**Heavy-lift cargo drone**

**Who needs it, and why**
- A start-up flies steel, tools and cable to power-line crews and mountain sites that trucks can't reach.
- It needs an electric octocopter (a multirotor drone with eight arms) that carries its load slung from a release hook.
- The first aircraft must be working with crews this season, so nothing in it may need months of development.

**Flight and load**
- Payload 240 kg on the hook. The hook is proof-tested to three times that, and the load may swing 30°.
- At least 12 minutes' hover with full payload.
- At most 320 kg ready to fly, without payload.
- If any one motor fails, the aircraft lands under control with its load.
- The load stays on if power fails. The pilot can drop it in flight, and the ground crew can by hand.

**Handling**
- Rotor tips within a 6 m circle.
- Packed, it passes a door 3.0 m wide and 2.2 m high. Two people pack it without tools, on ground sloping up to 10°.
- No battery over 15 kg; supply under 100 V DC.
- A failed motor or its electronics is changed on site with hand tools.

**Surroundings**
- −10 to 40 °C, dust, light drizzle, rough landing sites.
- Hard landing without payload: three times the aircraft's weight, straight down. Sideways drag at the ground: 2 kN.

**Making and cost**
- 40 aircraft a year.
- Cost to build at most €60,000, with at most €5,000 for tooling in all.
- The maker is a small machining and sheet-metal shop with two fitters. It has no oven or press for composites, and no money for hard moulds or dies.

## Design

**1. The worst weight to lift**

The brief allows 320 + 240 = 560 kg in the air. I size lift for that, the hook for 3 × 240 × 9.81 = 7,060 N, and the landing gear for 3 × 320 × 9.81 = 9.4 kN.

**2. Two rotors on each arm**

With one rotor per arm, a failed motor takes that arm's whole lift. I put one motor above the arm and one below, sixteen in all. I expect 58 kg of thrust from each at 2,600 rpm, still to be tested.

With one motor dead, its arm still gives 58 kg and the opposite arm is throttled to match. The other six then carry (560 − 116) / 6 = 74 kg each, or 37 kg a rotor. Eight single rotors of this size would give 464 kg and never leave the ground.

**3. Rotor size and motor**

Motors stand on a 4,000 mm circle, 1,531 mm apart. Rotors of 1,448 mm leave 83 mm between neighbours and reach 5,448 mm over the tips.

Torque follows thrust: 45 N m at 58 kg, so 27 N m at the limit of 35 kg a rotor. The motor is rated at 27 N m, 50 N m peak. It drives the propeller directly, so there is no gearbox to develop. Two sealed 6004 bearings carry the shaft.

**4. Arms of two thin tubes**

Full thrust lifts an arm with 2 × 58 × 9.81 = 1,140 N, which is 1,590 N m at the root. One 50 mm carbon tube would see 1,590 N m / 3,330 mm³ = 480 MPa. Two of them, 110 mm apart, share it as push and pull: 14.5 kN on 287 mm², or 50 MPa, plus 570 N × 186 mm / 3,330 mm³ = 32 MPa of local bending.

Bonded aluminium liners back both ends of every tube, where the main joints grip. Only plain 8 mm shanks bear in the bolt holes.

**5. Arms that fold upward**

- Folding down fails. The arm reaches 960 mm past a hinge that would stand 800 mm above the ground.
- Taking arms off would have crews making power connections at every site.
- Folding up, about a 12 mm pin 1,125 mm from the centre, needs neither.

Lift puts 1,140 N × 0.875 m = 1,000 N m on the joint. A 10 mm ball lock pin 200 mm below the hinge holds it with 5 kN, against 43 kN in double shear. A second, 8 mm pin sits between the tubes.

The outer arm's weight acts about 750 mm out and 100 mm below the hinge, so it balances at 98°. The stop is at 115°, which leaves 17° for sloping ground. A hook-and-loop strap, 50 mm wide, then ties the raised arm to the inner one.

**6. A hub built round the batteries**

Eight packs of 12.5 kg slide in between eight ribs. Eighteen cells in series give 66.6 V, 75.6 V when full. Together they hold 8 × 66.6 × 44 = 23.4 kWh.

Carbon plates would be lighter, but this shop can't lay them up, and buying them eats into the cost target. I use 7075 sheet: 4.76 mm for the deck, which the arms squeeze in flight, and 2.28 mm for the bottom, which they stretch.

**7. A hook that needs no power to stay shut**

A magnet or a motor-held hook could drop the load in a power cut. Here a steel beam swings on a pin 24 mm from the sling, and its nose rests on a notched shaft 100 mm from that pin. The shaft carries only 24% of the load, through its own centre, so the load doesn't turn it.

A servo or a red hand lever turns the shaft a quarter, and the load pulls the beam open. Two light springs turn the shaft back. With only one, a break could drop the load, because the lever's weight works slightly against it. Either of the two holds the latch home alone, with about 60 N mm against 9 N mm from the lever.

**8. A welded undercarriage**

Eight legs of 35 mm tube, the upright ones with a 2 mm wall and the corner ones with 4 mm, stand under the arm roots, so landing loads go straight into the root blocks and don't bend the thin bottom plate. If two upright legs take the hard landing, each carries 4.7 kN on 207 mm², or 23 MPa. The four corner legs lean, by 39 mm between the foot and the low bar that ties them in pairs. If one pair takes it on slippery ground, 4.7 kN × 39 mm / 1,620 mm³ would add 113 MPa of bending to the 23 MPa in a 2 mm wall, beside a weld, and softened 6061 holds only about 110 MPa. With 4 mm they see 4.7 kN / 390 mm² + 4.7 kN × 39 mm / 2,720 mm³ = 79 MPa.

If two opposite corners take it, each low bar pulls on an idle leg, with 4.7 kN × 155 mm / 315 mm = 2.3 kN. A 22 × 2 mm diagonal at each end leads that pull up to the end bar: 2.5 kN on 126 mm², or 20 MPa. It meets the low bar 40 mm from the leg and bends it by 1.02 kN × 40 mm / 770 mm³ = 53 MPa, on top of 16 MPa of pull. The skids slide out for replacement.

**9. Power and signal leads**

- Pack leads run to two copper rings in the hub's centre. Sixteen fuses feed sixteen motors.
- Each arm's six leads pass through its upper tube, close under the hinge. Folding draws them from a bow in the hub.
- Phenolic guides line the passage at the joint. They shrink with the aluminium, so they stay tight in frost.
- Two separate 5 V supplies, each from its own 12 V converter, feed the flight controller.

**How each family is made**

- *Flat plates, rings, ribs, hook cheeks:* cut from sheet, with holes reamed where pins fit.
- *Side panels, battery trays and their socket brackets:* bent 5052, because 7075 cracks in tight bends.
- *Root blocks, fold halves, clamps, mounts:* milled, with coves a cutter can follow and slits a saw can reach.
- *Pins and shafts:* turned from 420 stainless, hardened and ground.
- *Undercarriage:* 6061 tube, sawn, notched and TIG-welded in a jig, with vent holes for the hot air. The corner bars are cut for the legs alone, and filed where they touch the end bar; a full cut for the end bar would leave a gap of up to 15 mm on the outside, too wide to weld.
- *Cover:* vacuum-formed over a simple tool. *Cowls:* printed.
- *Bought:* tubes, motor kits, controllers, blades, packs, servo, fuses, lock pins, straps.

**Assembly and service**

1. Weld and coat the undercarriage; slide in the skids; fit the hook.
2. Add the floor with its trays, the lower ring and the hook's rods, then the eight inner arms, each with its strap.
3. Fit the bus rings, fuses and signal board; lay the leads; close with upper ring, deck, hatch and cover.
4. Slide in the packs and close the side panels by hand.
5. Build the motors on the bench. Draw the leads through the outer arms, glue in their plugs and bolt on the motors. Hang and lock the arms; fit the propellers last.

A controller lifts off its plugs after two screws. Four more, reached from the motor's base, free the motor. The signal board and fuse disc come out through the hatch.

**Check against the brief**

- *Payload and proof load:* to be tested. The hook's swinging steel beam sees 138 MPa at proof load. The ring that carries its rods is 6.35 mm thick, because one of 4.76 mm might reach yield; the thicker ring sees (4.76 / 6.35)² = 56% of that bending stress.
- *Swing, 30°:* on paper the sling stays in its saddle, whose flank rises at 40°. What the sideways pull, 240 × 9.81 × tan 30° = 1.36 kN, does to cheeks and frame isn't worked out yet.
- *Hover, 12 min:* not shown yet. On paper it is 13 min (85% of 23.4 kWh, at 85 kW × (526 / 505)^1.5 = 90 kW for a 286 kg aircraft), but only just 12 at 320 kg, and less in thin mountain air; to be flown. The buyer must say how high the sites lie; the packs may have to grow.
- *Mass, 320 kg:* met on paper. The budget is 265 kg, and my sum of estimated pieces is nearer 286 kg; to be weighed.
- *Motor failure:* enough thrust on paper; control to be tested, and so is the heat in the dead motor's partner, which runs at 45 N m against a rating of 27. At 2,600 rpm it would draw at least 12.25 kW / 66.6 V = 184 A through a 150 A fuse, so it must be held to about 560 / 14 = 40 kg, or the fuse must grow.
- *Hook without power, by pilot, by hand:* provided; release under load, against both springs, to be tested.
- *6 m circle:* met, 5.45 m.
- *Door:* met, about 2.64 m wide and 1.98 m high.
- *Packing:* no tools needed; 10° slope met on paper; two-person handling to be tested.
- *Battery and voltage:* met, 12.5 kg and 75.6 V.
- *Motor change:* hand tools only; to be tried on site.
- *Landing:* straight down met on paper, the 2 kN drag not yet; both are to be tested. Straight down, the upright legs have plenty in hand, and the corner legs see 79 MPa of about 110. Opposite corners also twist the frame, with 4.7 kN × 290 / 785 = 1.74 kN at each end, 988 mm apart. Shared by eight legs about 560 mm out, that is 0.38 kN a leg, or at most 0.38 kN × 365 mm / 1,620 mm³ = 86 MPa. The tests must include a landing on those two. Nothing braces the upright legs crosswise below the side bars, and a quarter of the drag on one gives 0.5 kN × 420 mm / 1,620 mm³ = 130 MPa. Unless the skids are shown to spread it further, those legs need cross braces.
- *Weather:* to be tested. Bearings are sealed and controllers potted, but the hub is vented, so a shield or coating for its bus rings and signal board has to be designed.
- *Cost:* not costed, and neither is the tooling; both need quotes. Sheet-metal plates, bought power parts and the absence of hard moulds serve it.
- *This season, 40 a year:* not shown; delivery times and the two fitters' hours have to be added up.

Weak spots I accept, except where a need is missed:

- At 560 kg the motors hover right at their rating, so their heat must be measured for 40 °C air.
- Either latch spring hides the loss of the other, so the crew must look at both before each flight.
- Missed: no sensor shows that the arm pins are in. Without them an arm folds up in flight, so a switch at each pin must keep the motors from starting until it is in, but never stop them in flight. Its place on the fork, its lead to the signal board and the inputs for all sixteen have to be worked out.
- A raised arm must be set on its stop by hand; a free fall can dent the fork. It could also strike someone, so its strap must be closed by hand before anyone lets go. Before take-off the strap must be wound back round the inner arm, or its end could reach the rotors.
- Changing a whole outer arm means drawing its leads out of the hub.
- Some root dowels will need fitting by hand.
- A stone between two feet may bend a skid, and the collars clear hard ground by only 1 mm.

The model that follows has no pin switches yet, and they hold up the first flight.

design.py (build123d, millimetres) builds the pieces and their assembly, and ends with product, the parts list, where each made piece names the folder of its shop programs. Its other words: bodies: what moves as one, the first standing still; joins: how the copies of a body hold; joints: a tree, each at 0 in the pose drawn; stops: copies that meet at the end of a range; followers: pushed along until they touch; springs: their two ends; cables: drawn only; order: each copy with the way it comes from, and how far; show: about six seconds of the product at work; carries: the load of its use; yearly: how many are made in a year; spec: the ratings, loads, sizes and flows of such a product; drives: what moves each axis; tools: tool points with their payload; balances: it walks, flies, swims or balances. Part 1 of 4:

FILE: design.py
"""Coaxial octocopter for 240 kg on the hook: eight folding twin-tube arms, sixteen rotors, a welded undercarriage."""

import functools
import math

from build123d import *


# Layout. In an arm's frame x runs outward from the hub's axis and z = 0 lies between the two tubes.
ARMS = 8
ARM_STEP = 360 / ARMS
ARM_Z = 900
MOTOR_X = 2000
FOLD_X = 1125
SPACER_X = 1708
BRACKET_X = 1874
TUBE_Z = 55
TUBE_D, TUBE_BORE = 50, 46.2  # roll-wrapped carbon tube 50 x 46; its outer ply is glass, ground to 50 h9, which keeps the carbon off the aluminium
SOCKET_D = 50.04  # 50 H8
SOCKET_DEPTH = 130
PASSAGE_D = 47  # behind the tube's shoulder
LINER_D, LINER_BORE = 46, 43
LINER_MOUTH_D, LINER_TAPER = 44.8, 3  # the leads slide over both mouths in the upper tube when the arm is folded
CROSS_BOLT_X = 40  # from the tube's end
LEAD_IN, PIN_LEAD_IN = 0.8, 0.5
WEB = 20
SLIT = 1.6
SLIT_SAW_D = 100
COVE = 8
CSK = {4: 9, 6: 13.5}  # countersinks for ISO 10642
CLEAR = {4: 4.5, 5: 5.5, 6: 6.6, 8: 9, 10: 11}
CORE = {4: 3.3, 5: 4.2, 6: 5, 8: 6.8}
PITCH = {4: 0.7, 5: 0.8, 6: 1, 8: 1.25, 12: 1.75, 22: 1.5}
SHANK_D, BOLT_FIT = 8, 8.1  # only plain shanks bear in the tubes
SHOULDER_HEAD, SHOULDER_THREAD, SHOULDER_NECK = (13, 5.5), 11, (4.6, 2.6)  # shoulder screw 8, M6, ISO 7379
CROSS_BOLT_L = 60
CROSS_BOLT_GRIP = CROSS_BOLT_L + 0.4  # the nut's washer seats on the work, not on the shoulder

# Hub. In a bay's frame x runs outward through the middle of a side panel.
HUB_HALF = 88
HUB_APOTHEM, HUB_CORNER = 546, 575
PLATE_T, DECK_T = 2.28, 4.76  # in flight the arms stretch the bottom plate and squeeze the deck
FLOOR_Z, CEILING_Z = ARM_Z - HUB_HALF, ARM_Z + HUB_HALF
DECK_Z, HATCH_Z = CEILING_Z + DECK_T, CEILING_Z + PLATE_T
HATCH_R, HATCH_GAP, HATCH_SCREW_R = 159, 1, 147
DECK_ROWS = {280: (-35, 35), 335: (-65, 0, 65), 390: (-98, -33, 33, 98), 450: (-130, -65, 0, 65, 130)}
DECK_SLOT = (46, 28)
NOSE_SLOT, NOSE_SLOT_Y = (190, 86), -420
NOSE_EYE_D, NOSE_EYES = 76, ((-165, -400), (165, -400))
FLOOR_VENT, FLOOR_VENT_AT = (200, 46), (380, 42)
RING_OUT, RING_IN, RING_T = 190, 138, 6.35  # the fuse disc passes through
RIB_T, RIB_START, RIB_END, RIB_KNEE, RIB_NECK, RIB_TONGUE = 9.53, 150, 516, 430, 478, 22
RIB_CHORD, RIB_BAR, RIB_BAYS = 11, 9, (160, 225, 330, 430)
RING_CHORD, RING_TAP = 20, (13, 16)  # the rib's chords at the centre rings, where the hook's hangers pull, and their blind threads
RIB_SCREWS = (175, 277, 378)
RIB_Y = (WEB + RIB_T) / 2
ROOT_BACK, ROOT_WALL, ROOT_FACE, ROOT_NOSE = 487, 549, 557, 602
ROOT_W, ROOT_FACE_W, ROOT_RELIEF, ROOT_POCKET = 68, 88, 66, 24
ROOT_SHOULDER, ROOT_PASSAGE = 492, 44
DECK_SCREWS = [(x, y) for x in (498, 544) for y in (-28, 28)]
PAD_SCREWS = [(x, y) for x in (498, 519) for y in (-28, 28)]  # a key passes the raked legs
ROOT_TAP, ROOT_DRILL = 15, 18.5
DECK_DOWELS, FLOOR_DOWELS = ([(x, y) for y in (-28, 28)] for x in (521, 540))  # they set the arm's angle and pass its moment into the plates
DOWEL_D, DOWEL_L, DOWEL_DEPTH, DOWEL_DRILL = 6, 16, 11.5, 13  # ISO 2338
DOWEL_PRESS, DOWEL_SLIP = DOWEL_D - 0.03, DOWEL_D + 0.03
ROOT_CLAMP_X, CLAMP_Z = 502, 12
SAW_STANDOFF, SAW_TRAVEL = 12, 20  # the slitting saw's centre, off the face and along it
COLLAR_R = 30
PANEL_T, PANEL_H, PANEL_BEND_R = 1.52, 175, 1.6
PANEL_EDGE_Y, PANEL_SCREW_Y, PANEL_KNEE_Y = 31, 37, 46
KNOB_D, KNOB_H, KNOB_THREAD = 12, 9, 9.5  # a panel's two captive screws are turned by hand, in steel inserts
PANEL_KNEE = Vector(ROOT_FACE, PANEL_KNEE_Y).rotate(Axis.Z, -ARM_STEP / 2)
MESH_AF, MESH_PITCH, MESH_ROWS, MESH_COLUMNS = 10, 15, 11, 21
STRIP_L, STRIP_W, STRIP_H, STRIP_SCREW_Y, STRIP_SCREW_Z = 336, 12, 20, 120, 78
NOSE_BAY = 5
COVER_R, COVER_TOP_R, COVER_FLANGE_R, COVER_H, COVER_T, COVER_ROUND = 205, 108, 224, 68, 2.75, 12
COVER_SCREW_R, COVER_RECESS, COVER_BORDER = 211, 1.5, 13
GNSS_AT, GNSS_D, GNSS_H = ((-325, -174), (305, 340)), 22, 96
LINK_AT, LINK_ARMS, LINK_D, LINK_L = (476, 63), (6, 7), 12, 215
STUD_D, STUD_L = 12, 12

# Fold joint: x from the flange faces into each half.
HALF_L, FLANGE_T, FLANGE_R = 150, 12, 37
SLEEVE_R, COLLAR_L, SPINE_Z = 28, 28, 84
HINGE_Z, KNUCKLE_R, KNUCKLE_W, GUSSET_TOP, GUSSET_FOOT = 100, 12, 60, 28, 41
LOCK_GRIP, LOCK_TIP, LOCK_HANDLE_D, LOCK_HANDLE_H = 50, {10: 9.6, 8: 8}, 22, 17.5  # ball lock pins with a round handle
FORK_W = LOCK_GRIP - 0.5
HINGE_D, RELEASE_D, SWAY_D = 12, 10, 8
SWAY_X, SWAY_R, NOTCH_R = 10, 10, 13
FOLD_RANGE = 115
FORK_DEPTH, FORK_FLOOR, FORK_PLAY = 18, 83.5, 0.3
LOCK_TONGUE = 12  # narrower than the web, so that the lower ears, which pull in flight, run back into their gusset
HEEL_SPAN = (16, 22)  # where the tongue's back lands on the heel, from the hinge
PASSAGE_CHAMFER = 1
GUIDE_BORE, GUIDE_L, GUIDE_FLARE, GUIDE_PRESS = 41, 19.7, (1.8, 6), 0.1
BUSH_D, BUSH_L, BUSH_FLANGE_D, BUSH_FLANGE_T = 15, 9.5, 21, 1.5
HINGE_GAP = WEB + 2 * BUSH_FLANGE_T + FORK_PLAY
LUG_X, LUG_Z, LUG_TOP = 135, 92, 101
LUG_SAW_D, LUG_SAW_AT = 80, (135, 111)
LADDER, LADDER_H, LADDER_R, POST_T = ((26, 96), (104, 136)), 49, 4, 12
SIDE_WINDOW, SIDE_WINDOW_X = (40, 16), 92
STAY_X = HALF_L - SOCKET_DEPTH + CROSS_BOLT_X
STAY_D, STAY_BORE, STAY_L, TIE_ROD_L, TIE_THREAD = 11, 8.6, LADDER_H - 0.1, 192, 14
INNER_TUBE_L = FOLD_X - HALF_L + SOCKET_DEPTH - ROOT_SHOULDER
OUTER_TUBE_X = FOLD_X + HALF_L - SOCKET_DEPTH
STRAP_X, STRAP_W, STRAP_D = 920, 50, 70  # wound round the upper inner tube; it ties the raised arm down

# Spacer clamp, controller bracket, motor mount and cowl; the mount's x from the motor axis.
SPACER_L, SPACER_POST_W, SPACER_NOTCH, SPACER_NOTCH_H = 42, 22, 5, 48
RING_GROOVE_X, RING_GROOVE_DEPTH, RING_GROOVE_ARC, RING_SAW_D = 15, 0.8, 260, 50
BRACKET_L, BRACKET_R, BRACKET_PAD_W, BRACKET_PAD_Z, BRACKET_SCREW_Y = 38, 29, 72, 88, 30
BRACKET_POST_W, BRACKET_CLAMP_X = 26, -11  # the bracket's x points inward; its clamp screws pass beside the duct
BIG_SAW_D, BIG_SAW_STANDOFF, BIG_SAW_TRAVEL = 125, 15, 6
ESC_L, ESC_W, ESC_H, ESC_X, ESC_FOOT = 90, 48, 48, 1857, 4
ARM_PLUG_X, ARM_PLUG_D, ARM_PLUG_NOSE, ARM_PLUG_RIM = 1832, 24, 16, 32
ARM_PLUG_SHANK, ARM_PLUG_BORE, ARM_PLUG_FOOT, ARM_PLUG_HOLE = 25, 22, 19, 25.2
DUCT_X, DUCT_D, DUCT_BORE, DUCT_L, DUCT_HOLE, DUCT_WAY = 1867, 20, 17, 72, 20.2, 20.5  # takes the lower motor's leads down through the bracket's post
MOUNT_IN, MOUNT_OUT, MOUNT_TOP, LAND_W = -105, 45, 88, 48
MOUNT_SLEEVE_R, MOUNT_BAND_R, MOUNT_BANDS = 28.5, 31, ((-105, -90), (-37, -27), (22, 45))
MOUNT_WINDOW, MOUNT_WINDOW_X = (32, 26, 6.5), (-63.5, -2.5)
MOUNT_TRUSS = (((-64, -22), (-64, 22), (-14, -22)), ((-46, 22), (20, 22), (20, -22), (4, -22)))
MOUNT_CLAMP_X = -90
MOUNT_BOLT_X = -32  # the cross bolt through the lower tube, which pulls in flight
SPOT_FACE_D = 20
MOUNT_LINER_X = MOUNT_BOLT_X + CROSS_BOLT_X
MOTOR_PLATE, MOTOR_PLATE_T, MOTOR_PLATE_WAIST = (80, 100, 9), 6.35, (36, 32)
PLATE_SCREWS = [(x, y) for x in (-30, 30) for y in (-18, 18)]
MOTOR_SCREWS = [(x, y) for x in (-30, 30) for y in (-41, 41)]  # beside the sleeves, so that a finished motor is bolted on from its base
MOTOR_Z = MOUNT_TOP + MOTOR_PLATE_T
OUTER_TUBE_L = MOTOR_X + MOUNT_IN + SOCKET_DEPTH - OUTER_TUBE_X
COWL_R, COWL_BELLY_R, COWL_TOP, COWL_BOTTOM, COWL_WALL, COWL_SCREW_Z = 76, 68, 87.5, 42, 2.4, 81
COWL_DRAIN_D = 11  # the motor's screws go in through the drains

# Motor: z from its seat on the motor plate toward the propeller.
BELL_R, BELL_WALL, BELL_LIP, BELL_RIM, BELL_CROWN = 85, 2, 9, 66, 78
BELL_GROOVES, GROOVE_W, GROOVE_DEPTH = (16, 58), 1.3, 0.5
BELL_CEILING, CEILING_R, CEILING_RIM = 74, 44, 63
BELL_VENTS, BELL_VENT_R, BELL_VENT_W, BELL_VENT_ARC = 12, 75, 7, 18
ADAPTER_R, ADAPTER_Z, SCALLOP_R, SCALLOP_AT, SCALLOP_Z = 40, 88, 15, 40, 79
SPIGOT_D, SPIGOT_H, PROP_PCD = 20, 8, 50
HEAD_POCKET_D, HEAD_POCKET_Z, BELL_PCD = 10.5, 80, 36
BASE_R, BASE_T, BASE_VENTS, BASE_VENT_R, BASE_VENT_D = 84, 5, 18, 73, 13
PILOT_D, PILOT_H, PILOT_PLAY, FOOT_BOSS_R, FOOT_BOSS_H = 48, 3, 0.25, 7, 16
LEAD_SLOT_W, LEAD_SLOT_X = 26, -63
PHASE_PLUG_X, PHASE_PLUG_HEAD, PHASE_PIN_X, PHASE_PINS = (-114, -68), (18, 38), -107, (8, 12, 12)  # pins: diameter, pitch, length
DRUM_R, DRUM_SHOULDER_R, DRUM_IN_R, BOSS_R, SPOKE_T, POCKET_ROUND = 60, 61.5, 57.5, 25, 3, 6.5
BEARING_D, BEARING_OUT, BEARING_W, BEARING_Z, BOSS_BORE = 20, 42, 12, (5, 54), 37  # 6004-2RS C3
BOSS_TOP = BEARING_Z[1] + BEARING_W
BEARING_SEAT = BEARING_OUT - 0.02  # 42 N7
INNER_RING_D, ABUTMENT_D, SHAFT_WASHER_T = 27, 26, 4.76
BEARING_GAP = BEARING_Z[1] - BEARING_Z[0] - BEARING_W
STATOR_R, STATOR_Z, STACK, SLOTS, POLES, COIL_END = 77.5, 28, 22, 36, 42, 8
MAGNET_RING_Z, MAGNET_RING_H = 24, 30
SHAFT_FLANGE_D, SHAFT_FLANGE_T, SHAFT_TIP_D, SHAFT_TIP_L, SHAFT_TAP, SHAFT_DRILL = 48, 6, 16, 7.5, 18, 24
CLAMP_PLATE, CLAMP_PLATE_T, PLATE_BOLT_X, PLATE_BOLT_L = (54, 32, 20), 4.76, 50, 25  # width, diameter of the eyes, angle of the flanks
BLOCK_W, BLOCK_ROUND, CUFF_R, CUFF_END, CUFF_T = 50, 6, 24, 80, 15.8  # the plates squeeze the blades' cuffs before the bolts' shoulders seat
PROP_TOP = ADAPTER_Z + 2 * CLAMP_PLATE_T + CUFF_T
# Blade sections: radius, leading edge, chord, thickness, twist, rise.
BLADE = [(58, 19, 38, 11, 0, 0), (76, 21, 43, 11, 4, 0), (96, 28, 67, 12, 12, 0), (122, 35, 100, 13, 18, 0), (155, 41, 126, 13, 19, 1),
         (200, 45, 130, 12, 17, 2), (260, 48, 122, 11, 15, 4), (330, 49, 111, 10, 13, 6), (410, 48, 99, 9, 12, 9), (490, 44, 87, 8, 11, 12),
         (565, 39, 77, 7, 10, 14), (630, 32, 67, 6, 9, 17), (675, 24, 56, 5, 8, 18), (704, 14, 42, 4, 8, 19), (718, 6, 27, 3, 8, 20), (724, -1, 13, 2, 8, 20)]

# Undercarriage: x along the skids, which lie at GEAR_TURN to the product's x.
GEAR_TURN = 45
LEG_CIRCLE = 535
LEG_FAR, LEG_NEAR = (LEG_CIRCLE * f(math.radians(ARM_STEP / 2)) for f in (math.cos, math.sin))
PAD_T, PAD_X, PAD_SIZE, PAD_HOLE = 4.76, 524, (76, 78, 8), 7.4
LEG_TOP = FLOOR_Z - PLATE_T - PAD_T
LEG_D, BAR_D, THIN_BAR_D, WARNING_D, GEAR_WALL = 35, 32, 30, 25, 2
RAKED_WALL, DIAGONAL_D, DIAGONAL_IN = 4, 22, 40  # the diagonals end so far from the legs' axes, to leave room for the torch
WELD_VENT_D = 3
SKID_D, SKID_L, SKID_Z, SKID_SLEEVE_D, SKID_SLEEVE_L = 28, 1370, 20, 40, 165
FOOT_D, FOOT_BORE, FOOT_L, MID_FOOT_X = 38, 29, 48, -25
BELT_Z, WARNING_Z, BRACE_Z, SPINE_Y = 440, 125, 400, 110
BEAM_W, BEAM_L, HANGER_Y, HANGER_L = 40, 370, 160, 428

# Hook: (y, z) from the middle of its beam
CHEEK_T, CHEEK_BOLT_Y = 6.35, 60
CHEEK_OUTLINE = ((-78, 16), (78, 16), (78, -26), (111, -62), (111, -140), (42, -140), (24, -100), (24, -46), (-10, -46), (-10, -106), (-46, -106), (-78, -20))
HOOK_PIVOT, HOOK_PIN_D, HOOK_T, HOOK_BOSS_R, HOOK_DEPTH, HOOK_RANGE = (-24, -85), 16, 12.7, 15, 30, 85
HOOK_TAIL, TAIL_DROOP = (36, 14), 20
SADDLE_R, SADDLE_FLANK = 9, 40  # a sling that swings 30 degrees stays in the saddle, under the middle of the beam
LATCH_AT, LATCH_D, LATCH_FLAT, LATCH_NOTCH_W, LATCH_HEAD, LATCH_BITE, LATCH_RANGE = (76, -109), 18, 2.5, 16, (22, 10), 1.5, 90
HORN_W, DOG_H, DOG_PLAY = 6.3, 5, 0.05
LATCH_BUSH, LATCH_BUSH_PRESS = (20, 8), 0.03  # wrapped bush 18 x 20, ISO 3547, in a 20 H7 seat; the bush brings the oversize
STOP_PIN_D, STOP_PIN_REACH = 8, 72
HOOK_LIFT, NOSE_PAD, NOSE_LAND, NOSE_RAMP = 1.2, 12, 0.6, 50  # the hook lifts so many degrees off the latch, to let it spring back
SHUT_STOP = Vector(*HOOK_PIVOT) + Vector(STOP_PIN_REACH, STOP_PIN_D / 2).rotate(Axis.Z, HOOK_LIFT)
OPEN_STOP = Vector(*HOOK_PIVOT) + Vector(8 - HOOK_TAIL[0], (HOOK_TAIL[1] + STOP_PIN_D) / 2).rotate(Axis.Z, TAIL_DROOP - HOOK_RANGE)
STOP_PINS = ((OPEN_STOP.X, OPEN_STOP.Y), (SHUT_STOP.X, SHUT_STOP.Y))
STACK_FLOAT = 1  # the clips' grooves stand so far past the far cheek, for the tolerances of bar, plates and coat
LEVER_L, LEVER_T, LEVER_BOSS_R, LEVER_FLAT, LEVER_PLAY, LEVER_TAIL_L, LEVER_POST, LEVER_EYE_R = 70, 4.76, 14, 7, 0.1, 27, (17, 45), 5.5  # post: radius and angle
ANCHOR_NECK_D, ANCHOR_NECK_L, ANCHOR_D, ANCHOR_H, SPRING_OFFS = 3, 21, 8, (30, 25), (15.5, 25.5)  # on the far cheek and on the lever; the two springs' axes from that cheek
SPRING_WIRE, SPRING_D, SPRING_COILS, SPRING_FREE = 0.9, 9, 34, 46
SPRING_TAP = (LATCH_AT[0], -35)  # for the springs' anchor on the far cheek, straight above the latch
SENSOR_L, SENSOR_GAP, SHUT_SENSOR, LOCK_SENSOR = 30, 1, (34, -90), (102, -109)  # inductive sensors M8 x 1
CHEEK_OUT = BEAM_W / 2 + CHEEK_T
HOOK_SPACER_L, HOOK_SPACER_D = 13.4, 22
SERVO_HOLES = [(x, y) for x in (-54, 21) for y in (-8.9, 8.9)]  # large servo, 75 x 17.8
SERVO_CASE, SERVO_MID, SERVO_EARS, SERVO_EAR_T, SERVO_TOP, SERVO_SPLINE = (66, 30, 56), -16.5, 83, 4, 15, 8
CRADLE = (88, 40, 30)
REGULATOR_Y, REGULATOR_SCREW, REGULATOR_TAP = 100, 34, (8, 10.5)

# Batteries and bus: z from the hub's floor
TRAY_T, TRAY_BEND_R, TRAY_BACK, TRAY_FRONT, TRAY_W, TRAY_SIDE = 1.52, 1.6, 250, 526, 149.5, 30
TRAY_RIVETS, PACK_LOCK_X, TRAY_RELIEF, TRAY_TONGUE_W = (290, 450), 500, 5, 136
WALL_T, WALL_BEND_R, WALL_H, WING_L, WING_FLAT = 3.04, 3.2, 86, 80, 12
WALL_SIDE = TRAY_W / 2 + TRAY_T
PACK, PACK_X, PACK_NOSE = (276, 148, 155), TRAY_BACK + 0.3, 4
GRIP_MOUTH, GRIP_Z, GRIP_DEPTH, GRIP_LIP = (100, 30), 108, 34, (10, 20)  # lip: thickness, and the room behind it for the fingers
PLUG_Z, PLUG_BODY, PLUG_NOSE, PLUG_SCREW_Y, PLUG_GUIDE_Y, PLUG_GUIDE = 60, (28, 88, 40), (22, 36, 22), 26, 37, (8, 32)
POST_H, POST_D, POST_R, POST_STUD = 35, 18, 52, 16
BUS_T, BUS_OUT, BUS_IN, BUS_R, BUS_HOLES = 6.35, 85, 40, 75, 24
FEED_R, FEED_ANGLES = 50, (135, 45)  # the converters' tappings
FUSE_SPAN, FUSE_T = 51, 1.5  # bolt-down fuse, 51 mm between holes
FUSE_DISC_R, FUSE_DISC_T, WASHER_T, NUT_H, NUT_SLOT = 136, 9.5, 1.6, 5.2, (16, 10.3)
PROUD = 0.3  # bus ring and stud nuts stand above the disc, so that a fuse is clamped between metal only
MINUS_Z = POST_H + BUS_T
DISC_Z = MINUS_Z + POST_H
PLUS_Z = DISC_Z + FUSE_DISC_T + PROUD
BOARD_Z, BOARD_R, BOARD_T, BOARD_HOLE, BOARD_PLUG_R = PLUS_Z + POST_H, 98, 2, 20, 86
BOARD_PLUGS = {"supply A": (-40, -40), "supply B": (40, -40), "loom A": (0, 27), "loom B": (0, -27), "stop": (18, 62), "hook": (-28, -2), "shut": (28, 8), "locked": (28, -8)}
LUG_T, LUG_REACH, LUG_AXIS = 2, 24, 4.25  # cable lug 16 mm2, M6
BIG_LUG_T, BIG_LUG_REACH, BIG_LUG_AXIS = 2.5, 40, 7  # cable lug 50 mm2, M6
TERMINAL_T, TERMINAL_AXIS, TERMINAL_SLEEVE, LEAD_FUSE = 0.75, 1.65, (4.3, 21), (7, 33)  # ring terminal M6: diameter and reach of its sleeve, plain or with a fuse
GROMMET_BORE, GROMMET_D, GROMMET_GROOVE, GROMMET_LIP = 19, 31, 2.4, 3.2
GROMMET_HOLE, HATCH_GROMMETS, FLOOR_GROMMET = 25, ((0, -85), (0, 85)), (0, 0)
DAMPER_H, DAMPER_AT, AVIONICS_T, AVIONICS_W = 15, 40, 2, 100
CONTROLLER, CONTROLLER_SCREW = (50, 80, 28), 31
CONVERTER, CONVERTER_X, CONVERTER_SCREW, EAR_T = (40, 70, 22), 105, 41, 3
STOP_Y, STOP_D, STOP_THREAD, STOP_COLLAR, STOP_COLLAR_H, STOP_STEM_R = 226, 22, 13, 29.5, 11, 9.02  # emergency stop for a 22 mm panel hole
STOP_HEAD, STOP_HEAD_H, STOP_RISE, STOP_NUT, STOP_NUT_H, STOP_PANEL, STOP_BLOCK, STOP_DEEP = 30, 19, 39, 29, 6, 2, (9.7, 38), 47
PACK_LEAD_D, POWER_D, PHASE_D, LOOM_D, SIGNAL_D, THIN_D = 13, 8, 7, 5, 4, 3
SLACK_X, SLACK_Z = (240, 352), (42, -56)  # crest and trough of the arm leads' bow in the hub

UP = (Align.CENTER, Align.CENTER, Align.MIN)
DOWN = (Align.CENTER, Align.CENTER, Align.MAX)
SIDES = (1, -1)


# ---------------------------------------------------------------- shared features

def polar(r, angle):
    return r * math.cos(math.radians(angle)), r * math.sin(math.radians(angle))


def turned(point, angle):
    spot = Vector(*point).rotate(Axis.Z, angle)
    return spot.X, spot.Y


def arm_angle(k):
    return ARM_STEP * (k + 0.5)


def on_arms(*points):
    return [turned(p, arm_angle(k)) for k in range(ARMS) for p in points]


def in_bays(*points):
    return [turned(p, ARM_STEP * (k + 1)) for k in range(ARMS) for p in points]


def at(x, y, z, way=(0, 0, 1)):
    """A place whose z points along way."""
    return Location(Plane((x, y, z), z_dir=way))


def outline(corners):
    """A face through (x, y) or (x, y, radius) corners."""
    face = Face(Wire.make_polygon([c[:2] for c in corners]))
    for x, y, r in (c for c in corners if len(c) == 3):
        face = face.fillet_2d(r, [face.vertices().sort_by_distance((x, y, 0))[0]])
    return face if face.normal_at().Z > 0 else -face


def lathe_body(points):
    """A body of revolution about z through (radius, z) points."""
    with BuildPart() as body:
        with BuildSketch(Plane.XZ):
            add(outline(points))
        revolve()
    return body.part


def drilled(d, depth):
    """A blind hole along -z that ends in the drill's point."""
    return lathe_body([(0, 0), (d / 2, 0), (d / 2, -depth), (0, -depth - 0.3 * d)])


def tapped(d, thread, depth):
    """A blind thread along -z with its core hole."""
    r = CORE[d] / 2
    return lathe_body([(0, 0), (d / 2, 0), (d / 2, -thread), (r, -thread), (r, -depth), (0, -depth - 0.6 * r)])


def tube_seat(depth, passage, length):
    """A tube's socket along -z: lead-in, seat, shoulder and the cable passage behind it."""
    r = SOCKET_D / 2
    behind = [(r, -depth), (passage / 2, -depth), (passage / 2, -length)] if passage else [(r, -length)]
    return lathe_body([(0, 0), (r + LEAD_IN, 0), (r, -LEAD_IN), *behind, (0, -length)])


def clamp_hole(d, width):
    """Along -z through a slit wall: clear in the near cheek, tapped in the far one."""
    return lathe_body([(0, width / 2), (CLEAR[d] / 2, width / 2), (CLEAR[d] / 2, 0), (d / 2, 0), (d / 2, -width / 2), (0, -width / 2)])


def saw_cut(d, start, end):
    """What a slitting saw takes out of the plane y = 0 between two (x, z) centres."""
    with BuildPart() as cut:
        with BuildSketch(Plane.XZ):
            SlotCenterPoint(((start[0] + end[0]) / 2, (start[1] + end[1]) / 2), end, d)
        extrude(amount=SLIT / 2, both=True)
    return cut.part


def cove_run(step):
    return math.sqrt(2 * COVE * step - step ** 2)


def sleeve_profile(low, bands):
    """The edges of a sleeve of radius low in (x, radius), coved up to each band (from, to, radius)."""
    with BuildLine() as line:
        for a, b, r in bands:
            Line((a, r), (b, r))
        for (_, a, left), (b, _, right) in zip(bands, bands[1:]):
            foot_a, foot_b = (a + cove_run(left - low), low), (b - cove_run(right - low), low)
            RadiusArc((a, left), foot_a, -COVE)
            Line(foot_a, foot_b)
            RadiusArc(foot_b, (b, right), -COVE)
    return line.edges()


def sleeves(low, bands):
    """Two coved sleeves along x, one round each tube."""
    (start, _, first), (_, end, last) = bands[0], bands[-1]
    with BuildPart() as sleeve:
        with BuildSketch():
            with BuildLine():
                add(sleeve_profile(low, bands))
                Polyline((start, first), (start, 0), (end, 0), (end, last))
            make_face()
        revolve(axis=Axis.X)
    return [Pos(0, 0, s * TUBE_Z) * Rot(90, 0, 0) * sleeve.part for s in SIDES]


def blend_waist(sketch, width, radius=COVE + 0.5):
    """The corners where a bar of this width runs into the two rings of a sketch."""
    return [v for v in sketch.vertices() if abs(abs(v.X) - width / 2) < 0.01 and abs(v.Y) < TUBE_Z], radius


# ---------------------------------------------------------------- hub

def hub_outline(root_screws, dowels):
    with BuildSketch() as plate:
        RegularPolygon(HUB_APOTHEM, ARMS, major_radius=False, rotation=ARM_STEP / 2)
        RegularPolygon(HUB_CORNER, ARMS, major_radius=False, mode=Mode.INTERSECT)
        fillet(plate.vertices(), 20)
        with Locations(on_arms(*root_screws)):
            Circle(CLEAR[6] / 2, mode=Mode.SUBTRACT)
        with Locations(on_arms(*dowels)):
            Circle(DOWEL_SLIP / 2, mode=Mode.SUBTRACT)
        with Locations(on_arms(*[(x, RIB_Y) for x in RIB_SCREWS])):
            Circle(CLEAR[5] / 2, mode=Mode.SUBTRACT)
    return plate.sketch


COVER_SCREWS = [polar(COVER_SCREW_R, arm_angle(k)) for k in range(0, ARMS, 2)]
DAMPERS = [(x * DAMPER_AT, y * DAMPER_AT) for x in SIDES for y in SIDES]
CONVERTER_SCREWS = [(x * CONVERTER_X, y * CONVERTER_SCREW) for x in SIDES for y in SIDES]
HATCH_SCREWS = [polar(HATCH_SCREW_R, 90 * k) for k in range(4)]
POSTS = [polar(POST_R, 90 * k) for k in range(4)]
HANGERS = [turned((0, s * HANGER_Y), GEAR_TURN) for s in SIDES]
LINKS = [turned(LINK_AT, arm_angle(k)) for k in LINK_ARMS]


def deck_slots():
    """Places of the small oval cut-outs: they keep away from the antennas and from the large ones at the nose."""
    places = [Rot(0, 0, ARM_STEP * (k + 1)) * Location((d, y, 0), (0, 0, 90))
              for k in range(ARMS) for d, row in DECK_ROWS.items() for y in row if k != NOSE_BAY or d < -NOSE_SLOT_Y - NOSE_SLOT[1] / 2]
    away = [(p, 45) for p in GNSS_AT] + [(p, 72) for p in NOSE_EYES]
    return [p for p in places if all((p.position - Vector(*spot)).length > gap for spot, gap in away)]


def make_deck():
    with BuildPart() as deck:
        with BuildSketch():
            add(hub_outline(DECK_SCREWS, DECK_DOWELS))
            with Locations(deck_slots()):
                SlotOverall(*DECK_SLOT, mode=Mode.SUBTRACT)
            with Locations((0, NOSE_SLOT_Y)):
                SlotOverall(*NOSE_SLOT, mode=Mode.SUBTRACT)
            for spots, d in ((NOSE_EYES, NOSE_EYE_D), (GNSS_AT, STUD_D + 0.4), ([(0, 0)], 2 * (HATCH_R + HATCH_GAP)), (COVER_SCREWS, 4), ([(0, STOP_Y)], STOP_D + 0.3)):
                with Locations(*spots):
                    Circle(d / 2, mode=Mode.SUBTRACT)
        extrude(amount=DECK_T)
    return deck.part


def make_hatch():
    """Lies on the upper ring and lifts out with the avionics; the board, and under it the fuse disc, then come out the same way."""
    with BuildPart() as hatch:
        with BuildSketch():
            Circle(HATCH_R)
            for spots, d in ((HATCH_GROMMETS, GROMMET_HOLE), (HATCH_SCREWS + DAMPERS + CONVERTER_SCREWS, CLEAR[4])):
                with Locations(*spots):
                    Circle(d / 2, mode=Mode.SUBTRACT)
        extrude(amount=PLATE_T)
    return hatch.part


def make_bottom_plate():
    with BuildPart() as plate:
        with BuildSketch():
            add(hub_outline(PAD_SCREWS, FLOOR_DOWELS))
            with PolarLocations(FLOOR_VENT_AT[0], ARMS), Locations((0, FLOOR_VENT_AT[1]), (0, -FLOOR_VENT_AT[1])):
                SlotOverall(*FLOOR_VENT, mode=Mode.SUBTRACT)
            for spots, d in ((in_bays(*[(x, 0) for x in TRAY_RIVETS]), 4.1), (in_bays((PACK_LOCK_X, 0)) + POSTS, CLEAR[6]),
                             (HANGERS, CLEAR[10]), (LINKS, STUD_D + 0.4), ([FLOOR_GROMMET], GROMMET_HOLE)):
                with Locations(*spots):
                    Circle(d / 2, mode=Mode.SUBTRACT)
        extrude(amount=PLATE_T)
    return plate.part


def make_centre_ring():
    with BuildPart() as ring:
        with BuildSketch():
            Circle(RING_OUT)
            for spots, d in (([(0, 0)], 2 * RING_IN), (on_arms((RIB_SCREWS[0], RIB_Y)), CLEAR[5]), (HANGERS, CLEAR[10]), (HATCH_SCREWS, 4)):
                with Locations(*spots):
                    Circle(d / 2, mode=Mode.SUBTRACT)
        extrude(amount=RING_T)
    return ring.part


def rib_blank():
    seat, inside = HUB_HALF - RING_T, HUB_HALF - RIB_CHORD
    edge = [(RIB_START, seat), (RING_OUT + 1, seat), (RING_OUT + 1, HUB_HALF), (RIB_KNEE, HUB_HALF), (RIB_NECK, RIB_TONGUE, 10), (RIB_END, RIB_TONGUE, 4)]
    with BuildSketch() as blank:
        add(outline(edge + [(x, -z, *r) for x, z, *r in reversed(edge)]))
        with Locations(((RIB_BAYS[0] + RIB_BAYS[1] - RIB_BAR) / 2, 0)):
            RectangleRounded(RIB_BAYS[1] - RIB_BAYS[0] - RIB_BAR, 2 * (seat - RING_CHORD), 6, mode=Mode.SUBTRACT)
        for a, b in zip(RIB_BAYS[1:], RIB_BAYS[2:]):
            b -= RIB_BAR
            add(outline([(a, inside - RIB_BAR, 5), (a, -inside, 5), (b - RIB_BAR / 2, -inside, 5)]), mode=Mode.SUBTRACT)
            add(outline([(b, RIB_BAR - inside, 5), (b, inside, 5), (a + RIB_BAR / 2, inside, 5)]), mode=Mode.SUBTRACT)
        add(outline([(RIB_KNEE, 66, 5), (RIB_KNEE, -66, 5), (RIB_NECK, 0, 5)]), mode=Mode.SUBTRACT)
    return blank.sketch


RING_TAPS = [(RIB_SCREWS[0], s * (HUB_HALF - RING_T), s) for s in SIDES]
RIB_TAPS = [(x, s * HUB_HALF, s) for x in RIB_SCREWS[1:] for s in SIDES]


def make_rib():
    with BuildPart() as rib:
        extrude(rib_blank(), amount=RIB_T)
        with Locations([(ROOT_CLAMP_X, s * CLAMP_Z, RIB_T) for s in SIDES]):
            Hole(CLEAR[6] / 2)
        with Locations([at(x, y, RIB_T / 2, (0, s, 0)) for x, y, s in RIB_TAPS]):
            Cylinder(2.5, RIB_CHORD + 1, align=DOWN, mode=Mode.SUBTRACT)
        with Locations([at(x, y, RIB_T / 2, (0, s, 0)) for x, y, s in RING_TAPS]):
            add(tapped(5, *RING_TAP), mode=Mode.SUBTRACT)
    return rib.part


def make_root_block():
    with BuildPart() as block:
        with BuildSketch(Plane.YZ.offset(ROOT_BACK)):
            Rectangle(ROOT_W, 2 * HUB_HALF)
        extrude(amount=ROOT_WALL - ROOT_BACK)
        for half_height, width in ((ROOT_RELIEF, CROSS_BOLT_GRIP), (ROOT_POCKET, WEB)):
            pocket = outline([(ROOT_BACK, -half_height), (ROOT_WALL, -half_height, COVE), (ROOT_WALL, half_height, COVE), (ROOT_BACK, half_height)])
            for s in SIDES:
                extrude(Plane.XZ.offset(s * width / 2) * pocket, amount=ROOT_W, dir=(0, -s, 0), mode=Mode.SUBTRACT)
        with BuildSketch(Plane.YZ.offset(ROOT_WALL)):
            Rectangle(ROOT_FACE_W, 2 * HUB_HALF)
            with GridLocations(2 * PANEL_SCREW_Y, 0, 2, 1):
                Circle(4, mode=Mode.SUBTRACT)
        extrude(amount=ROOT_FACE - ROOT_WALL)
        with BuildSketch(Plane.YZ.offset(ROOT_FACE)):
            with GridLocations(0, 2 * TUBE_Z, 1, 2):
                Circle(COLLAR_R)
        extrude(amount=ROOT_NOSE - ROOT_FACE)
        chamfer([f.outer_wire().edge() for f in block.faces().group_by(Axis.X)[-1]], 2)
        with Locations([at(ROOT_NOSE, 0, s * TUBE_Z, (1, 0, 0)) for s in SIDES]):
            add(tube_seat(ROOT_NOSE - ROOT_SHOULDER, ROOT_PASSAGE, ROOT_NOSE - ROOT_BACK), mode=Mode.SUBTRACT)
        with Locations([at(ROOT_SHOULDER + CROSS_BOLT_X, 0, s * TUBE_Z, (0, 1, 0)) for s in SIDES]):
            Cylinder(BOLT_FIT / 2, ROOT_W, mode=Mode.SUBTRACT)
        with Locations([at(ROOT_CLAMP_X, 0, s * CLAMP_Z, (0, 1, 0)) for s in SIDES]):
            add(clamp_hole(6, WEB), mode=Mode.SUBTRACT)
        with Locations([at(x, y, s * HUB_HALF, (0, 0, s)) for s, screws in zip(SIDES, (DECK_SCREWS, PAD_SCREWS)) for x, y in screws]):
            add(tapped(6, ROOT_TAP, ROOT_DRILL), mode=Mode.SUBTRACT)
        with Locations([at(x, y, s * HUB_HALF, (0, 0, s)) for s, dowels in zip(SIDES, (DECK_DOWELS, FLOOR_DOWELS)) for x, y in dowels]):
            add(drilled(DOWEL_PRESS, DOWEL_DRILL), mode=Mode.SUBTRACT)
        add(saw_cut(SLIT_SAW_D, *[(ROOT_BACK - SAW_STANDOFF, s * SAW_TRAVEL) for s in SIDES]), mode=Mode.SUBTRACT)
    return block.part


def mesh_holes():
    rise = MESH_PITCH * math.sin(math.radians(60))
    return [((i - (MESH_COLUMNS - 1 - row % 2) / 2) * MESH_PITCH, (row - MESH_ROWS // 2) * rise)
            for row in range(MESH_ROWS) for i in range(MESH_COLUMNS - row % 2)]


def make_side_panel():
    def skin(lift):
        knee_y = PANEL_KNEE_Y + lift * math.tan(math.radians(ARM_STEP / 4))
        edge, knee = (turned((ROOT_FACE + lift, y), -ARM_STEP / 2) for y in (PANEL_EDGE_Y, knee_y))
        return [edge, (*knee, PANEL_BEND_R + lift), (knee[0], -knee[1], PANEL_BEND_R + lift), (edge[0], -edge[1])]

    cell = extrude(RegularPolygon(MESH_AF / 2, 6, major_radius=False, rotation=30), amount=2 * PANEL_T, both=True)
    with BuildPart() as panel:
        extrude(outline(skin(0) + skin(PANEL_T)[::-1]), amount=PANEL_H / 2, both=True)
        with Locations([Location(Plane.YZ.offset(PANEL_KNEE.X)) * Pos(spot) for spot in mesh_holes()]):
            add(cell, mode=Mode.SUBTRACT)
        with Locations([at(PANEL_KNEE.X, s * STRIP_SCREW_Y, STRIP_SCREW_Z, (1, 0, 0)) for s in SIDES]):
            Cylinder(CLEAR[4] / 2, 4 * PANEL_T, mode=Mode.SUBTRACT)
        with Locations(PANEL_SCREWS):
            Cylinder(CLEAR[5] / 2, 4 * PANEL_T, mode=Mode.SUBTRACT)
    return panel.part


PANEL_SCREWS = [Rot(0, 0, -s * ARM_STEP / 2) * at(ROOT_FACE + PANEL_T, s * PANEL_SCREW_Y, 0, (1, 0, 0)) for s in SIDES]


def make_nose_strip():
    """Marks the nose; its mitred ends follow the deck's corners."""
    run = STRIP_W * math.tan(math.radians(ARM_STEP / 2))
    with BuildPart() as strip:
        extrude(outline([(-STRIP_W / 2, -STRIP_L / 2 - run / 2), (STRIP_W / 2, run / 2 - STRIP_L / 2),
                         (STRIP_W / 2, STRIP_L / 2 - run / 2), (-STRIP_W / 2, STRIP_L / 2 + run / 2)]), amount=STRIP_H / 2, both=True)
        with Locations([at(-STRIP_W / 2, s * STRIP_SCREW_Y, 0, (-1, 0, 0)) for s in SIDES]):
            add(tapped(4, 7.5, 9.5), mode=Mode.SUBTRACT)
    return strip.part


def cover_dome(wall):
    """The faceted dome with a sunk panel in each facet, wall inside the cover's outer face."""
    lean = math.cos(math.radians(ARM_STEP / 2))
    foot, top, rise = COVER_R * lean, COVER_TOP_R * lean, COVER_H - COVER_T
    slope = math.atan2(rise, foot - top)
    apothem = lambda z: foot - (z - COVER_T) / math.tan(slope) - wall / math.sin(slope)
    length, side = rise / math.sin(slope), math.tan(math.radians(ARM_STEP / 2))
    with BuildPart() as dome:
        for z in (0, COVER_H - wall):
            with BuildSketch(Plane.XY.offset(z)) as level:
                RegularPolygon(apothem(z), ARMS, major_radius=False, rotation=ARM_STEP / 2)
                fillet(level.vertices(), COVER_ROUND - wall)
        loft(ruled=True)
        fillet(dome.faces().sort_by(Axis.Z)[-1].edges(), 8 - wall)
        facet = Plane((foot, 0, COVER_T), x_dir=(0, 1, 0), z_dir=(math.sin(slope), 0, math.cos(slope))).offset(-wall)
        with BuildPart(mode=Mode.PRIVATE) as recess:
            for depth in (-1, COVER_RECESS):
                border = COVER_BORDER + 2 * depth - wall / 4
                corners = [((foot - up * math.cos(slope)) * side - border, up) for up in (border, length - border)]
                with BuildSketch(facet.offset(-depth)):
                    add(outline([(x, y, 10 - 2 * depth) for x, y in corners] + [(-x, y, 10 - 2 * depth) for x, y in corners[::-1]]))
            loft(ruled=True)
        with PolarLocations(0, ARMS):
            add(recess.part, mode=Mode.SUBTRACT)
    return dome.part


def cover_flange():
    with BuildSketch() as flange:
        RegularPolygon(COVER_FLANGE_R, ARMS, rotation=ARM_STEP / 2)
        fillet(flange.vertices(), 2 * COVER_ROUND)
    return flange.sketch


def make_cover():
    with BuildPart() as cover:
        extrude(cover_flange(), amount=COVER_T)
        add(cover_dome(0))
        add(cover_dome(COVER_T), mode=Mode.SUBTRACT)
        with Locations(COVER_SCREWS):
            Hole(CLEAR[4] / 2)
    return cover.part


def tray_floor_holes():
    with BuildSketch() as holes:
        with Locations([(x, 0) for x in TRAY_RIVETS]):
            Circle(2.05)
        with Locations((PACK_LOCK_X, 0)):
            Circle(CLEAR[6] / 2)
        with Locations([(FLOOR_VENT_AT[0], s * FLOOR_VENT_AT[1]) for s in SIDES]):
            SlotOverall(*FLOOR_VENT)
    return holes.sketch


def make_battery_tray():
    half = [(TRAY_W / 2, TRAY_T, TRAY_BEND_R), (TRAY_W / 2, TRAY_SIDE), (WALL_SIDE, TRAY_SIDE), (WALL_SIDE, 0, TRAY_BEND_R + TRAY_T)]
    with BuildPart() as tray:
        with BuildSketch(Plane.YZ.offset(TRAY_BACK + TRAY_RELIEF)):
            add(outline(half + [(-y, *rest) for y, *rest in half[::-1]]))
        extrude(amount=TRAY_FRONT - TRAY_BACK - TRAY_RELIEF)
        with Locations((TRAY_BACK, 0, 0)):
            Box(TRAY_RELIEF, TRAY_TONGUE_W, TRAY_T, align=(Align.MIN, Align.CENTER, Align.MIN))
        extrude(tray_floor_holes(), amount=TRAY_T, mode=Mode.SUBTRACT)
    return tray.part


def socket_window():
    """For the socket's nose and its two guide pins, about the socket's middle."""
    with BuildSketch() as window:
        RectangleRounded(PLUG_NOSE[1] + 1, PLUG_NOSE[2] + 1, 2)
        with GridLocations(2 * PLUG_GUIDE_Y, 0, 2, 1):
            Circle(PLUG_GUIDE[0] / 2 + 0.15)
    return window.sketch


def make_socket_bracket():
    """The pack's end stop: a wall that is welded to the tray's floor, and by two wings to its sides."""
    back, tip = TRAY_BACK - WALL_T, TRAY_BACK + WING_L
    half = [(TRAY_BACK, WALL_SIDE, WALL_BEND_R), (tip, WALL_SIDE), (tip, WALL_SIDE + WALL_T), (back, WALL_SIDE + WALL_T, WALL_BEND_R + WALL_T)]
    with BuildPart() as bracket:
        extrude(outline(half + [(x, -y, *r) for x, y, *r in half[::-1]]), amount=WALL_H)
        with BuildSketch(Plane.XZ):
            add(outline([(TRAY_BACK + WING_FLAT, WALL_H), (tip, WALL_H), (tip, TRAY_SIDE)]))
        extrude(amount=TRAY_W, both=True, mode=Mode.SUBTRACT)
        with BuildSketch(Plane.YZ.offset(back)), Locations((0, PLUG_Z)):
            add(socket_window())
        extrude(amount=WALL_T, mode=Mode.SUBTRACT)
        with Locations([at(TRAY_BACK, s * PLUG_SCREW_Y, PLUG_Z, (1, 0, 0)) for s in SIDES]):
            CounterSinkHole(CLEAR[4] / 2, CSK[4] / 2, WALL_T + 1, 90)
    return bracket.part


BUS_ANGLES = [ARM_STEP / 2 + 360 / BUS_HOLES * j for j in range(BUS_HOLES)]
BUS_TAPS = [polar(BUS_R, a) for a in BUS_ANGLES] + [polar(FEED_R, a) for a in FEED_ANGLES]
MOTOR_ANGLES = [arm_angle(k) - 360 / BUS_HOLES * j for k in range(ARMS) for j in (0, 1)]
PACK_ANGLES = [arm_angle(k) + 360 / BUS_HOLES for k in range(ARMS)]

FUSE_ENDS = [polar(BUS_R + FUSE_SPAN, a) for a in MOTOR_ANGLES]


def make_bus_ring():
    with BuildPart() as ring:
        Cylinder(BUS_OUT, BUS_T, align=UP)
        Hole(BUS_IN)
        with Locations(BUS_TAPS):
            Hole(3)
        with Locations(POSTS):
            Hole(CLEAR[6] / 2)
    return ring.part


def make_fuse_disc():
    with BuildPart() as disc:
        Cylinder(FUSE_DISC_R, FUSE_DISC_T, align=UP)
        with Locations((0, 0, FUSE_DISC_T)):
            CounterBoreHole(BUS_IN - 5, BUS_OUT + 0.3, BUS_T - PROUD)
        with BuildSketch(Plane.XY.offset(FUSE_DISC_T)), Locations([Location(end, angle + 90) for end, angle in zip(FUSE_ENDS, MOTOR_ANGLES)]):
            SlotOverall(*NUT_SLOT)
        extrude(amount=PROUD - NUT_H, mode=Mode.SUBTRACT)
        with Locations(BUS_TAPS + POSTS + FUSE_ENDS):
            Hole(CLEAR[6] / 2)
    return disc.part


def make_signal_board():
    with BuildPart() as board:
        Cylinder(BOARD_R, BOARD_T, align=UP)
        Hole(BOARD_HOLE / 2)
        with Locations(POSTS):
            Hole(3.2)
    return board.part


def make_avionics_tray():
    with BuildPart() as tray:
        with BuildSketch():
            RectangleRounded(AVIONICS_W, AVIONICS_W, 10)
            with Locations(DAMPERS + [(s * CONTROLLER_SCREW, 0) for s in SIDES]):
                Circle(CLEAR[4] / 2, mode=Mode.SUBTRACT)
        extrude(amount=AVIONICS_T)
    return tray.part


# ---------------------------------------------------------------- arms

HALF_BANDS = ((FLANGE_T - 1, FLANGE_T, SLEEVE_R + COVE), (HALF_L - COLLAR_L, HALF_L, COLLAR_R))
SOCKET_MOUTHS = [at(HALF_L, 0, s * TUBE_Z, (1, 0, 0)) for s in SIDES]


def half_side(top, bottom):
    """The side outline of a fold half: spine and clamp lugs, closed at the flange by the corners top and bottom."""
    lug = [(HALF_L - COLLAR_L - 8, SPINE_Z, COVE + 0.5), (HALF_L - COLLAR_L + 2, LUG_TOP, 9), (HALF_L, LUG_TOP, 8)]
    with BuildSketch() as side:
        add(outline(top + lug + [(x, -z, *r) for x, z, *r in reversed(bottom + lug)]))
        for a, b in LADDER:
            with Locations(((a + b) / 2, 0)):
                RectangleRounded(b - a, LADDER_H, LADDER_R, mode=Mode.SUBTRACT)
    return side.sketch


def flange_outline(width, height):
    """Seen along the arm: two rings and the waist between them."""
    with BuildSketch() as flange:
        Rectangle(width, 2 * height)
        with GridLocations(0, 2 * TUBE_Z, 1, 2):
            Circle(FLANGE_R)
        fillet(*blend_waist(flange, width))
    return flange.sketch


def half_body(side, flange):
    """What both fold halves share: flange, sleeves, ladder, side windows, sockets, clamps and the tie rod's hole."""
    with BuildPart() as half:
        extrude(Plane.XZ * side, amount=WEB / 2, both=True)
        add(sleeves(SLEEVE_R, HALF_BANDS))
        add(flange)
        with BuildSketch(Plane.XZ.offset(POST_T / 2), Plane.XZ.offset(-WEB / 2)):
            with Locations(((LADDER[0][1] + LADDER[1][0]) / 2, 0)):
                Rectangle(LADDER[1][0] - LADDER[0][1] + 2 * LADDER_R + 2, LADDER_H)
        extrude(amount=(WEB - POST_T) / 2, mode=Mode.SUBTRACT)
        with BuildSketch(Plane.XZ):
            with Locations([(SIDE_WINDOW_X, s * TUBE_Z) for s in SIDES]):
                SlotOverall(*SIDE_WINDOW)
        extrude(amount=FLANGE_R, both=True, mode=Mode.SUBTRACT)
        with Locations(SOCKET_MOUTHS):
            add(tube_seat(SOCKET_DEPTH, PASSAGE_D, HALF_L + 1), mode=Mode.SUBTRACT)
        with Locations([at(0, 0, s * TUBE_Z, (1, 0, 0)) for s in SIDES]):
            Cone(PASSAGE_D / 2 + PASSAGE_CHAMFER, PASSAGE_D / 2, PASSAGE_CHAMFER, align=UP, mode=Mode.SUBTRACT)
        with Locations([at(LUG_X, 0, s * LUG_Z, (0, 1, 0)) for s in SIDES]):
            add(clamp_hole(6, WEB), mode=Mode.SUBTRACT)
        for s in SIDES:
            add(saw_cut(LUG_SAW_D, (LUG_SAW_AT[0], s * LUG_SAW_AT[1]), (HALF_L + LUG_SAW_D, s * LUG_SAW_AT[1])), mode=Mode.SUBTRACT)
        with Locations((STAY_X, 0, 0)):
            Cylinder(BOLT_FIT / 2, 2 * LUG_TOP, mode=Mode.SUBTRACT)
    return half.part


def fold_pins(way):
    """(x, z, hole, width) of the hinge, release and anti-sway pins, in a half whose x points outward (1) or inward (-1)."""
    hinge, lock, sway = (WEB, LOCK_TONGUE, WEB) if way > 0 else (KNUCKLE_W, FORK_W, FORK_W)
    return [(0, HINGE_Z, BUSH_D if way > 0 else HINGE_D + 0.02, hinge), (0, -HINGE_Z, RELEASE_D + 0.03, lock), (way * SWAY_X, 0, SWAY_D + 0.03, sway)]


def pin_hole(d, width):
    """A reamed hole along z with a lead-in at both mouths."""
    half = [(0, width / 2), (d / 2 + PIN_LEAD_IN, width / 2), (d / 2, width / 2 - PIN_LEAD_IN)]
    return lathe_body(half + [(r, -z) for r, z in half[::-1]])


FORK_SLOTS = ((1, HINGE_GAP), (-1, LOCK_TONGUE + FORK_PLAY))


def fork_outline():
    """The flange with its ears, which are wider at the hinge."""
    with BuildSketch() as end:
        add(flange_outline(FORK_W, HINGE_Z + KNUCKLE_R))
        with Locations((0, TUBE_Z)):
            Rectangle(KNUCKLE_W, HINGE_Z + KNUCKLE_R - TUBE_Z, align=(Align.CENTER, Align.MIN))
        fillet([v for v in end.vertices() if TUBE_Z < abs(v.Y) < SPINE_Z], COVE + 0.5)
    return end.sketch


def gusset(z):
    """From a knuckle at the height z down to the spine."""
    return [(GUSSET_TOP, z, 8), (GUSSET_FOOT, SPINE_Z, COVE + 0.5)]


KNUCKLE = [(0, HINGE_Z + KNUCKLE_R), *gusset(HINGE_Z + KNUCKLE_R)]
HEEL = [(-x, HINGE_Z + z) for x, z in (turned((run, KNUCKLE_R), FOLD_RANGE) for run in HEEL_SPAN)]


def make_inner_fold_half():
    """The fork: its heel stops the raised arm far enough past its balance point to stay up on a 10 degree slope."""
    side = half_side([(0, HEEL[0][1]), *HEEL, *gusset(HEEL[1][1])], KNUCKLE)
    with BuildPart() as flange:
        extrude(Plane.YZ.offset(-2 * SWAY_X) * fork_outline(), amount=2 * SWAY_X + FLANGE_T)
        with BuildSketch(Plane.XZ):
            Rectangle(FLANGE_T, 2 * HINGE_Z, align=(Align.MIN, Align.CENTER))
            with GridLocations(0, 2 * HINGE_Z, 1, 2):
                Circle(KNUCKLE_R)
            with Locations((-SWAY_X, 0)):
                Circle(SWAY_R)
                Rectangle(SWAY_X, 2 * SWAY_R, align=(Align.MIN, Align.CENTER))
        extrude(amount=FLANGE_R + 1, both=True, mode=Mode.INTERSECT)
    with BuildPart() as half:
        add(half_body(side, flange.part))
        with BuildSketch(Plane.YZ.offset(FORK_DEPTH)):
            for s, width in FORK_SLOTS:
                with Locations((0, s * (FORK_FLOOR + 25))):
                    RectangleRounded(width, 50, 4)
        extrude(amount=-FORK_DEPTH - KNUCKLE_R, mode=Mode.SUBTRACT)
        Box(2 * (SWAY_X + SWAY_R), WEB + FORK_PLAY, 4 * SWAY_R, align=(Align.MAX, Align.CENTER, Align.CENTER), mode=Mode.SUBTRACT)
        for x, z, d, width in fold_pins(-1):
            with Locations(at(x, 0, z, (0, 1, 0))):
                add(pin_hole(d, width), mode=Mode.SUBTRACT)
    return half.part


def make_outer_fold_half():
    """The tongues, with room beside them for the fork's ears."""
    with BuildSketch() as side:
        add(half_side(KNUCKLE, KNUCKLE))
        with GridLocations(0, 2 * HINGE_Z, 1, 2):
            Circle(KNUCKLE_R)
    with BuildPart() as half:
        add(half_body(side.sketch, extrude(Plane.YZ * flange_outline(FORK_W, TUBE_Z), amount=FLANGE_T, mode=Mode.PRIVATE)))
        with BuildSketch(Plane.XZ.offset(WEB / 2), Plane.XZ.offset(-WEB / 2 - FLANGE_R)):
            with GridLocations(0, 2 * HINGE_Z, 1, 2):
                Circle(NOTCH_R)
            SlotCenterToCenter(2 * SWAY_X, 2 * NOTCH_R)
        extrude(amount=FLANGE_R, mode=Mode.SUBTRACT)
        with Locations([at(0, s * LOCK_TONGUE / 2, -HINGE_Z, (0, s, 0)) for s in SIDES]):
            Cylinder(NOTCH_R, WEB, align=UP, mode=Mode.SUBTRACT)
        for x, z, d, width in fold_pins(1):
            with Locations(at(x, 0, z, (0, 1, 0))):
                add(pin_hole(d, width), mode=Mode.SUBTRACT)
    return half.part


def pin_sizes(d, grip, groove):
    """A headed pin along -z with an E-clip groove (diameter, width) just past its grip."""
    return dict(d=d, head=round(d) + 6, head_t=3, grip=grip + 0.2, groove=groove, length=grip + 4.5)


HINGE_PIN = pin_sizes(HINGE_D - 0.02, KNUCKLE_W, (10, 1.3))  # DIN 6799 groove 10
HOOK_PIN = pin_sizes(HOOK_PIN_D - 0.03, 2 * CHEEK_OUT + STACK_FLOAT, (12, 1.4))  # DIN 6799 groove 12


def headed_pin(d, head, head_t, grip, groove, length):
    r = d / 2
    return lathe_body([(0, head_t), (head / 2, head_t), (head / 2, 0), (r, 0), (r, -grip), (groove[0] / 2, -grip), (groove[0] / 2, -grip - groove[1]),
                       (r, -grip - groove[1]), (r, LEAD_IN - length), (r - LEAD_IN, -length), (0, -length)])


def make_hinge_pin():
    return headed_pin(**HINGE_PIN)


BUSH_PRESS_R, BUSH_BORE = (BUSH_D + 0.04) / 2, HINGE_D + 0.03


def make_hinge_bush():
    return lathe_body([(BUSH_BORE / 2, BUSH_FLANGE_T), (BUSH_FLANGE_D / 2, BUSH_FLANGE_T), (BUSH_FLANGE_D / 2, 0), (BUSH_PRESS_R, 0),
                       (BUSH_PRESS_R, 0.5 - BUSH_L), (BUSH_PRESS_R - 0.5, -BUSH_L), (BUSH_BORE / 2, -BUSH_L)])


def tube(d, bore, length):
    with BuildPart() as body:
        Cylinder(d / 2, length, align=UP)
        Hole(bore / 2)
    return body.part


def eased_ring(d, bore, length, ease):
    """A ring with its four edges chamfered."""
    with BuildPart() as ring:
        add(tube(d, bore, length))
        chamfer(ring.edges().filter_by(GeomType.CIRCLE), ease)
    return ring.part


def make_stay():
    """The upright between the sleeves, which carries the tie rod's preload."""
    return tube(STAY_D, STAY_BORE, STAY_L)


def make_tie_rod():
    """Threaded at its ends only."""
    return make_rod(SHANK_D, TIE_ROD_L)


GUIDE_R = (PASSAGE_D + GUIDE_PRESS) / 2
GUIDE_OUTSIDE = [(GUIDE_R - LEAD_IN, GUIDE_L), (GUIDE_R, GUIDE_L - LEAD_IN), (GUIDE_R, 0)]
GUIDE_MOUTHS = [[(GUIDE_BORE / 2 + GUIDE_FLARE[0], z), (GUIDE_BORE / 2 + GUIDE_FLARE[0] / 3, z - s * GUIDE_FLARE[1] / 3), (GUIDE_BORE / 2, z - s * GUIDE_FLARE[1])]
                for z, s in zip((GUIDE_L, 0), SIDES)]


def make_lead_guide():
    """A bell-mouthed lining of the upper passage, which keeps the leads off the flange's edge."""
    return lathe_body(GUIDE_OUTSIDE + GUIDE_MOUTHS[1] + GUIDE_MOUTHS[0][::-1])


LINER_MOUTHS = [[(LINER_MOUTH_D / 2, z), (LINER_BORE / 2, z - s * LINER_TAPER)] for z, s in zip((SOCKET_DEPTH, 0), SIDES)]


def make_tube_liner():
    with BuildPart() as liner:
        add(lathe_body([(LINER_D / 2, 0), (LINER_D / 2, SOCKET_DEPTH), *LINER_MOUTHS[0], *LINER_MOUTHS[1][::-1]]))
        with Locations(at(0, 0, CROSS_BOLT_X, (1, 0, 0))):
            Cylinder(BOLT_FIT / 2, TUBE_D, mode=Mode.SUBTRACT)
    return liner.part


def make_inner_tube():
    with BuildPart() as arm:
        add(tube(TUBE_D, TUBE_BORE, INNER_TUBE_L))
        with Locations(at(0, 0, CROSS_BOLT_X, (0, 1, 0)), at(0, 0, INNER_TUBE_L - CROSS_BOLT_X, (1, 0, 0))):
            Cylinder(BOLT_FIT / 2, 2 * TUBE_D, mode=Mode.SUBTRACT)
    return arm.part


def make_outer_tube():
    with BuildPart() as arm:
        add(tube(TUBE_D, TUBE_BORE, OUTER_TUBE_L))
        with Locations(at(0, 0, CROSS_BOLT_X, (1, 0, 0)), at(0, 0, MOTOR_X + MOUNT_BOLT_X - OUTER_TUBE_X, (0, 1, 0))):
            Cylinder(BOLT_FIT / 2, 2 * TUBE_D, mode=Mode.SUBTRACT)
        with Locations(at(0, 0, ARM_PLUG_X - OUTER_TUBE_X, (1, 0, 0))):
            Cylinder(ARM_PLUG_HOLE / 2, TUBE_D, align=UP, mode=Mode.SUBTRACT)
        with Locations(at(0, 0, DUCT_X - OUTER_TUBE_X, (1, 0, 0))):
            Cylinder(DUCT_HOLE / 2, 2 * TUBE_D, mode=Mode.SUBTRACT)
    return arm.part
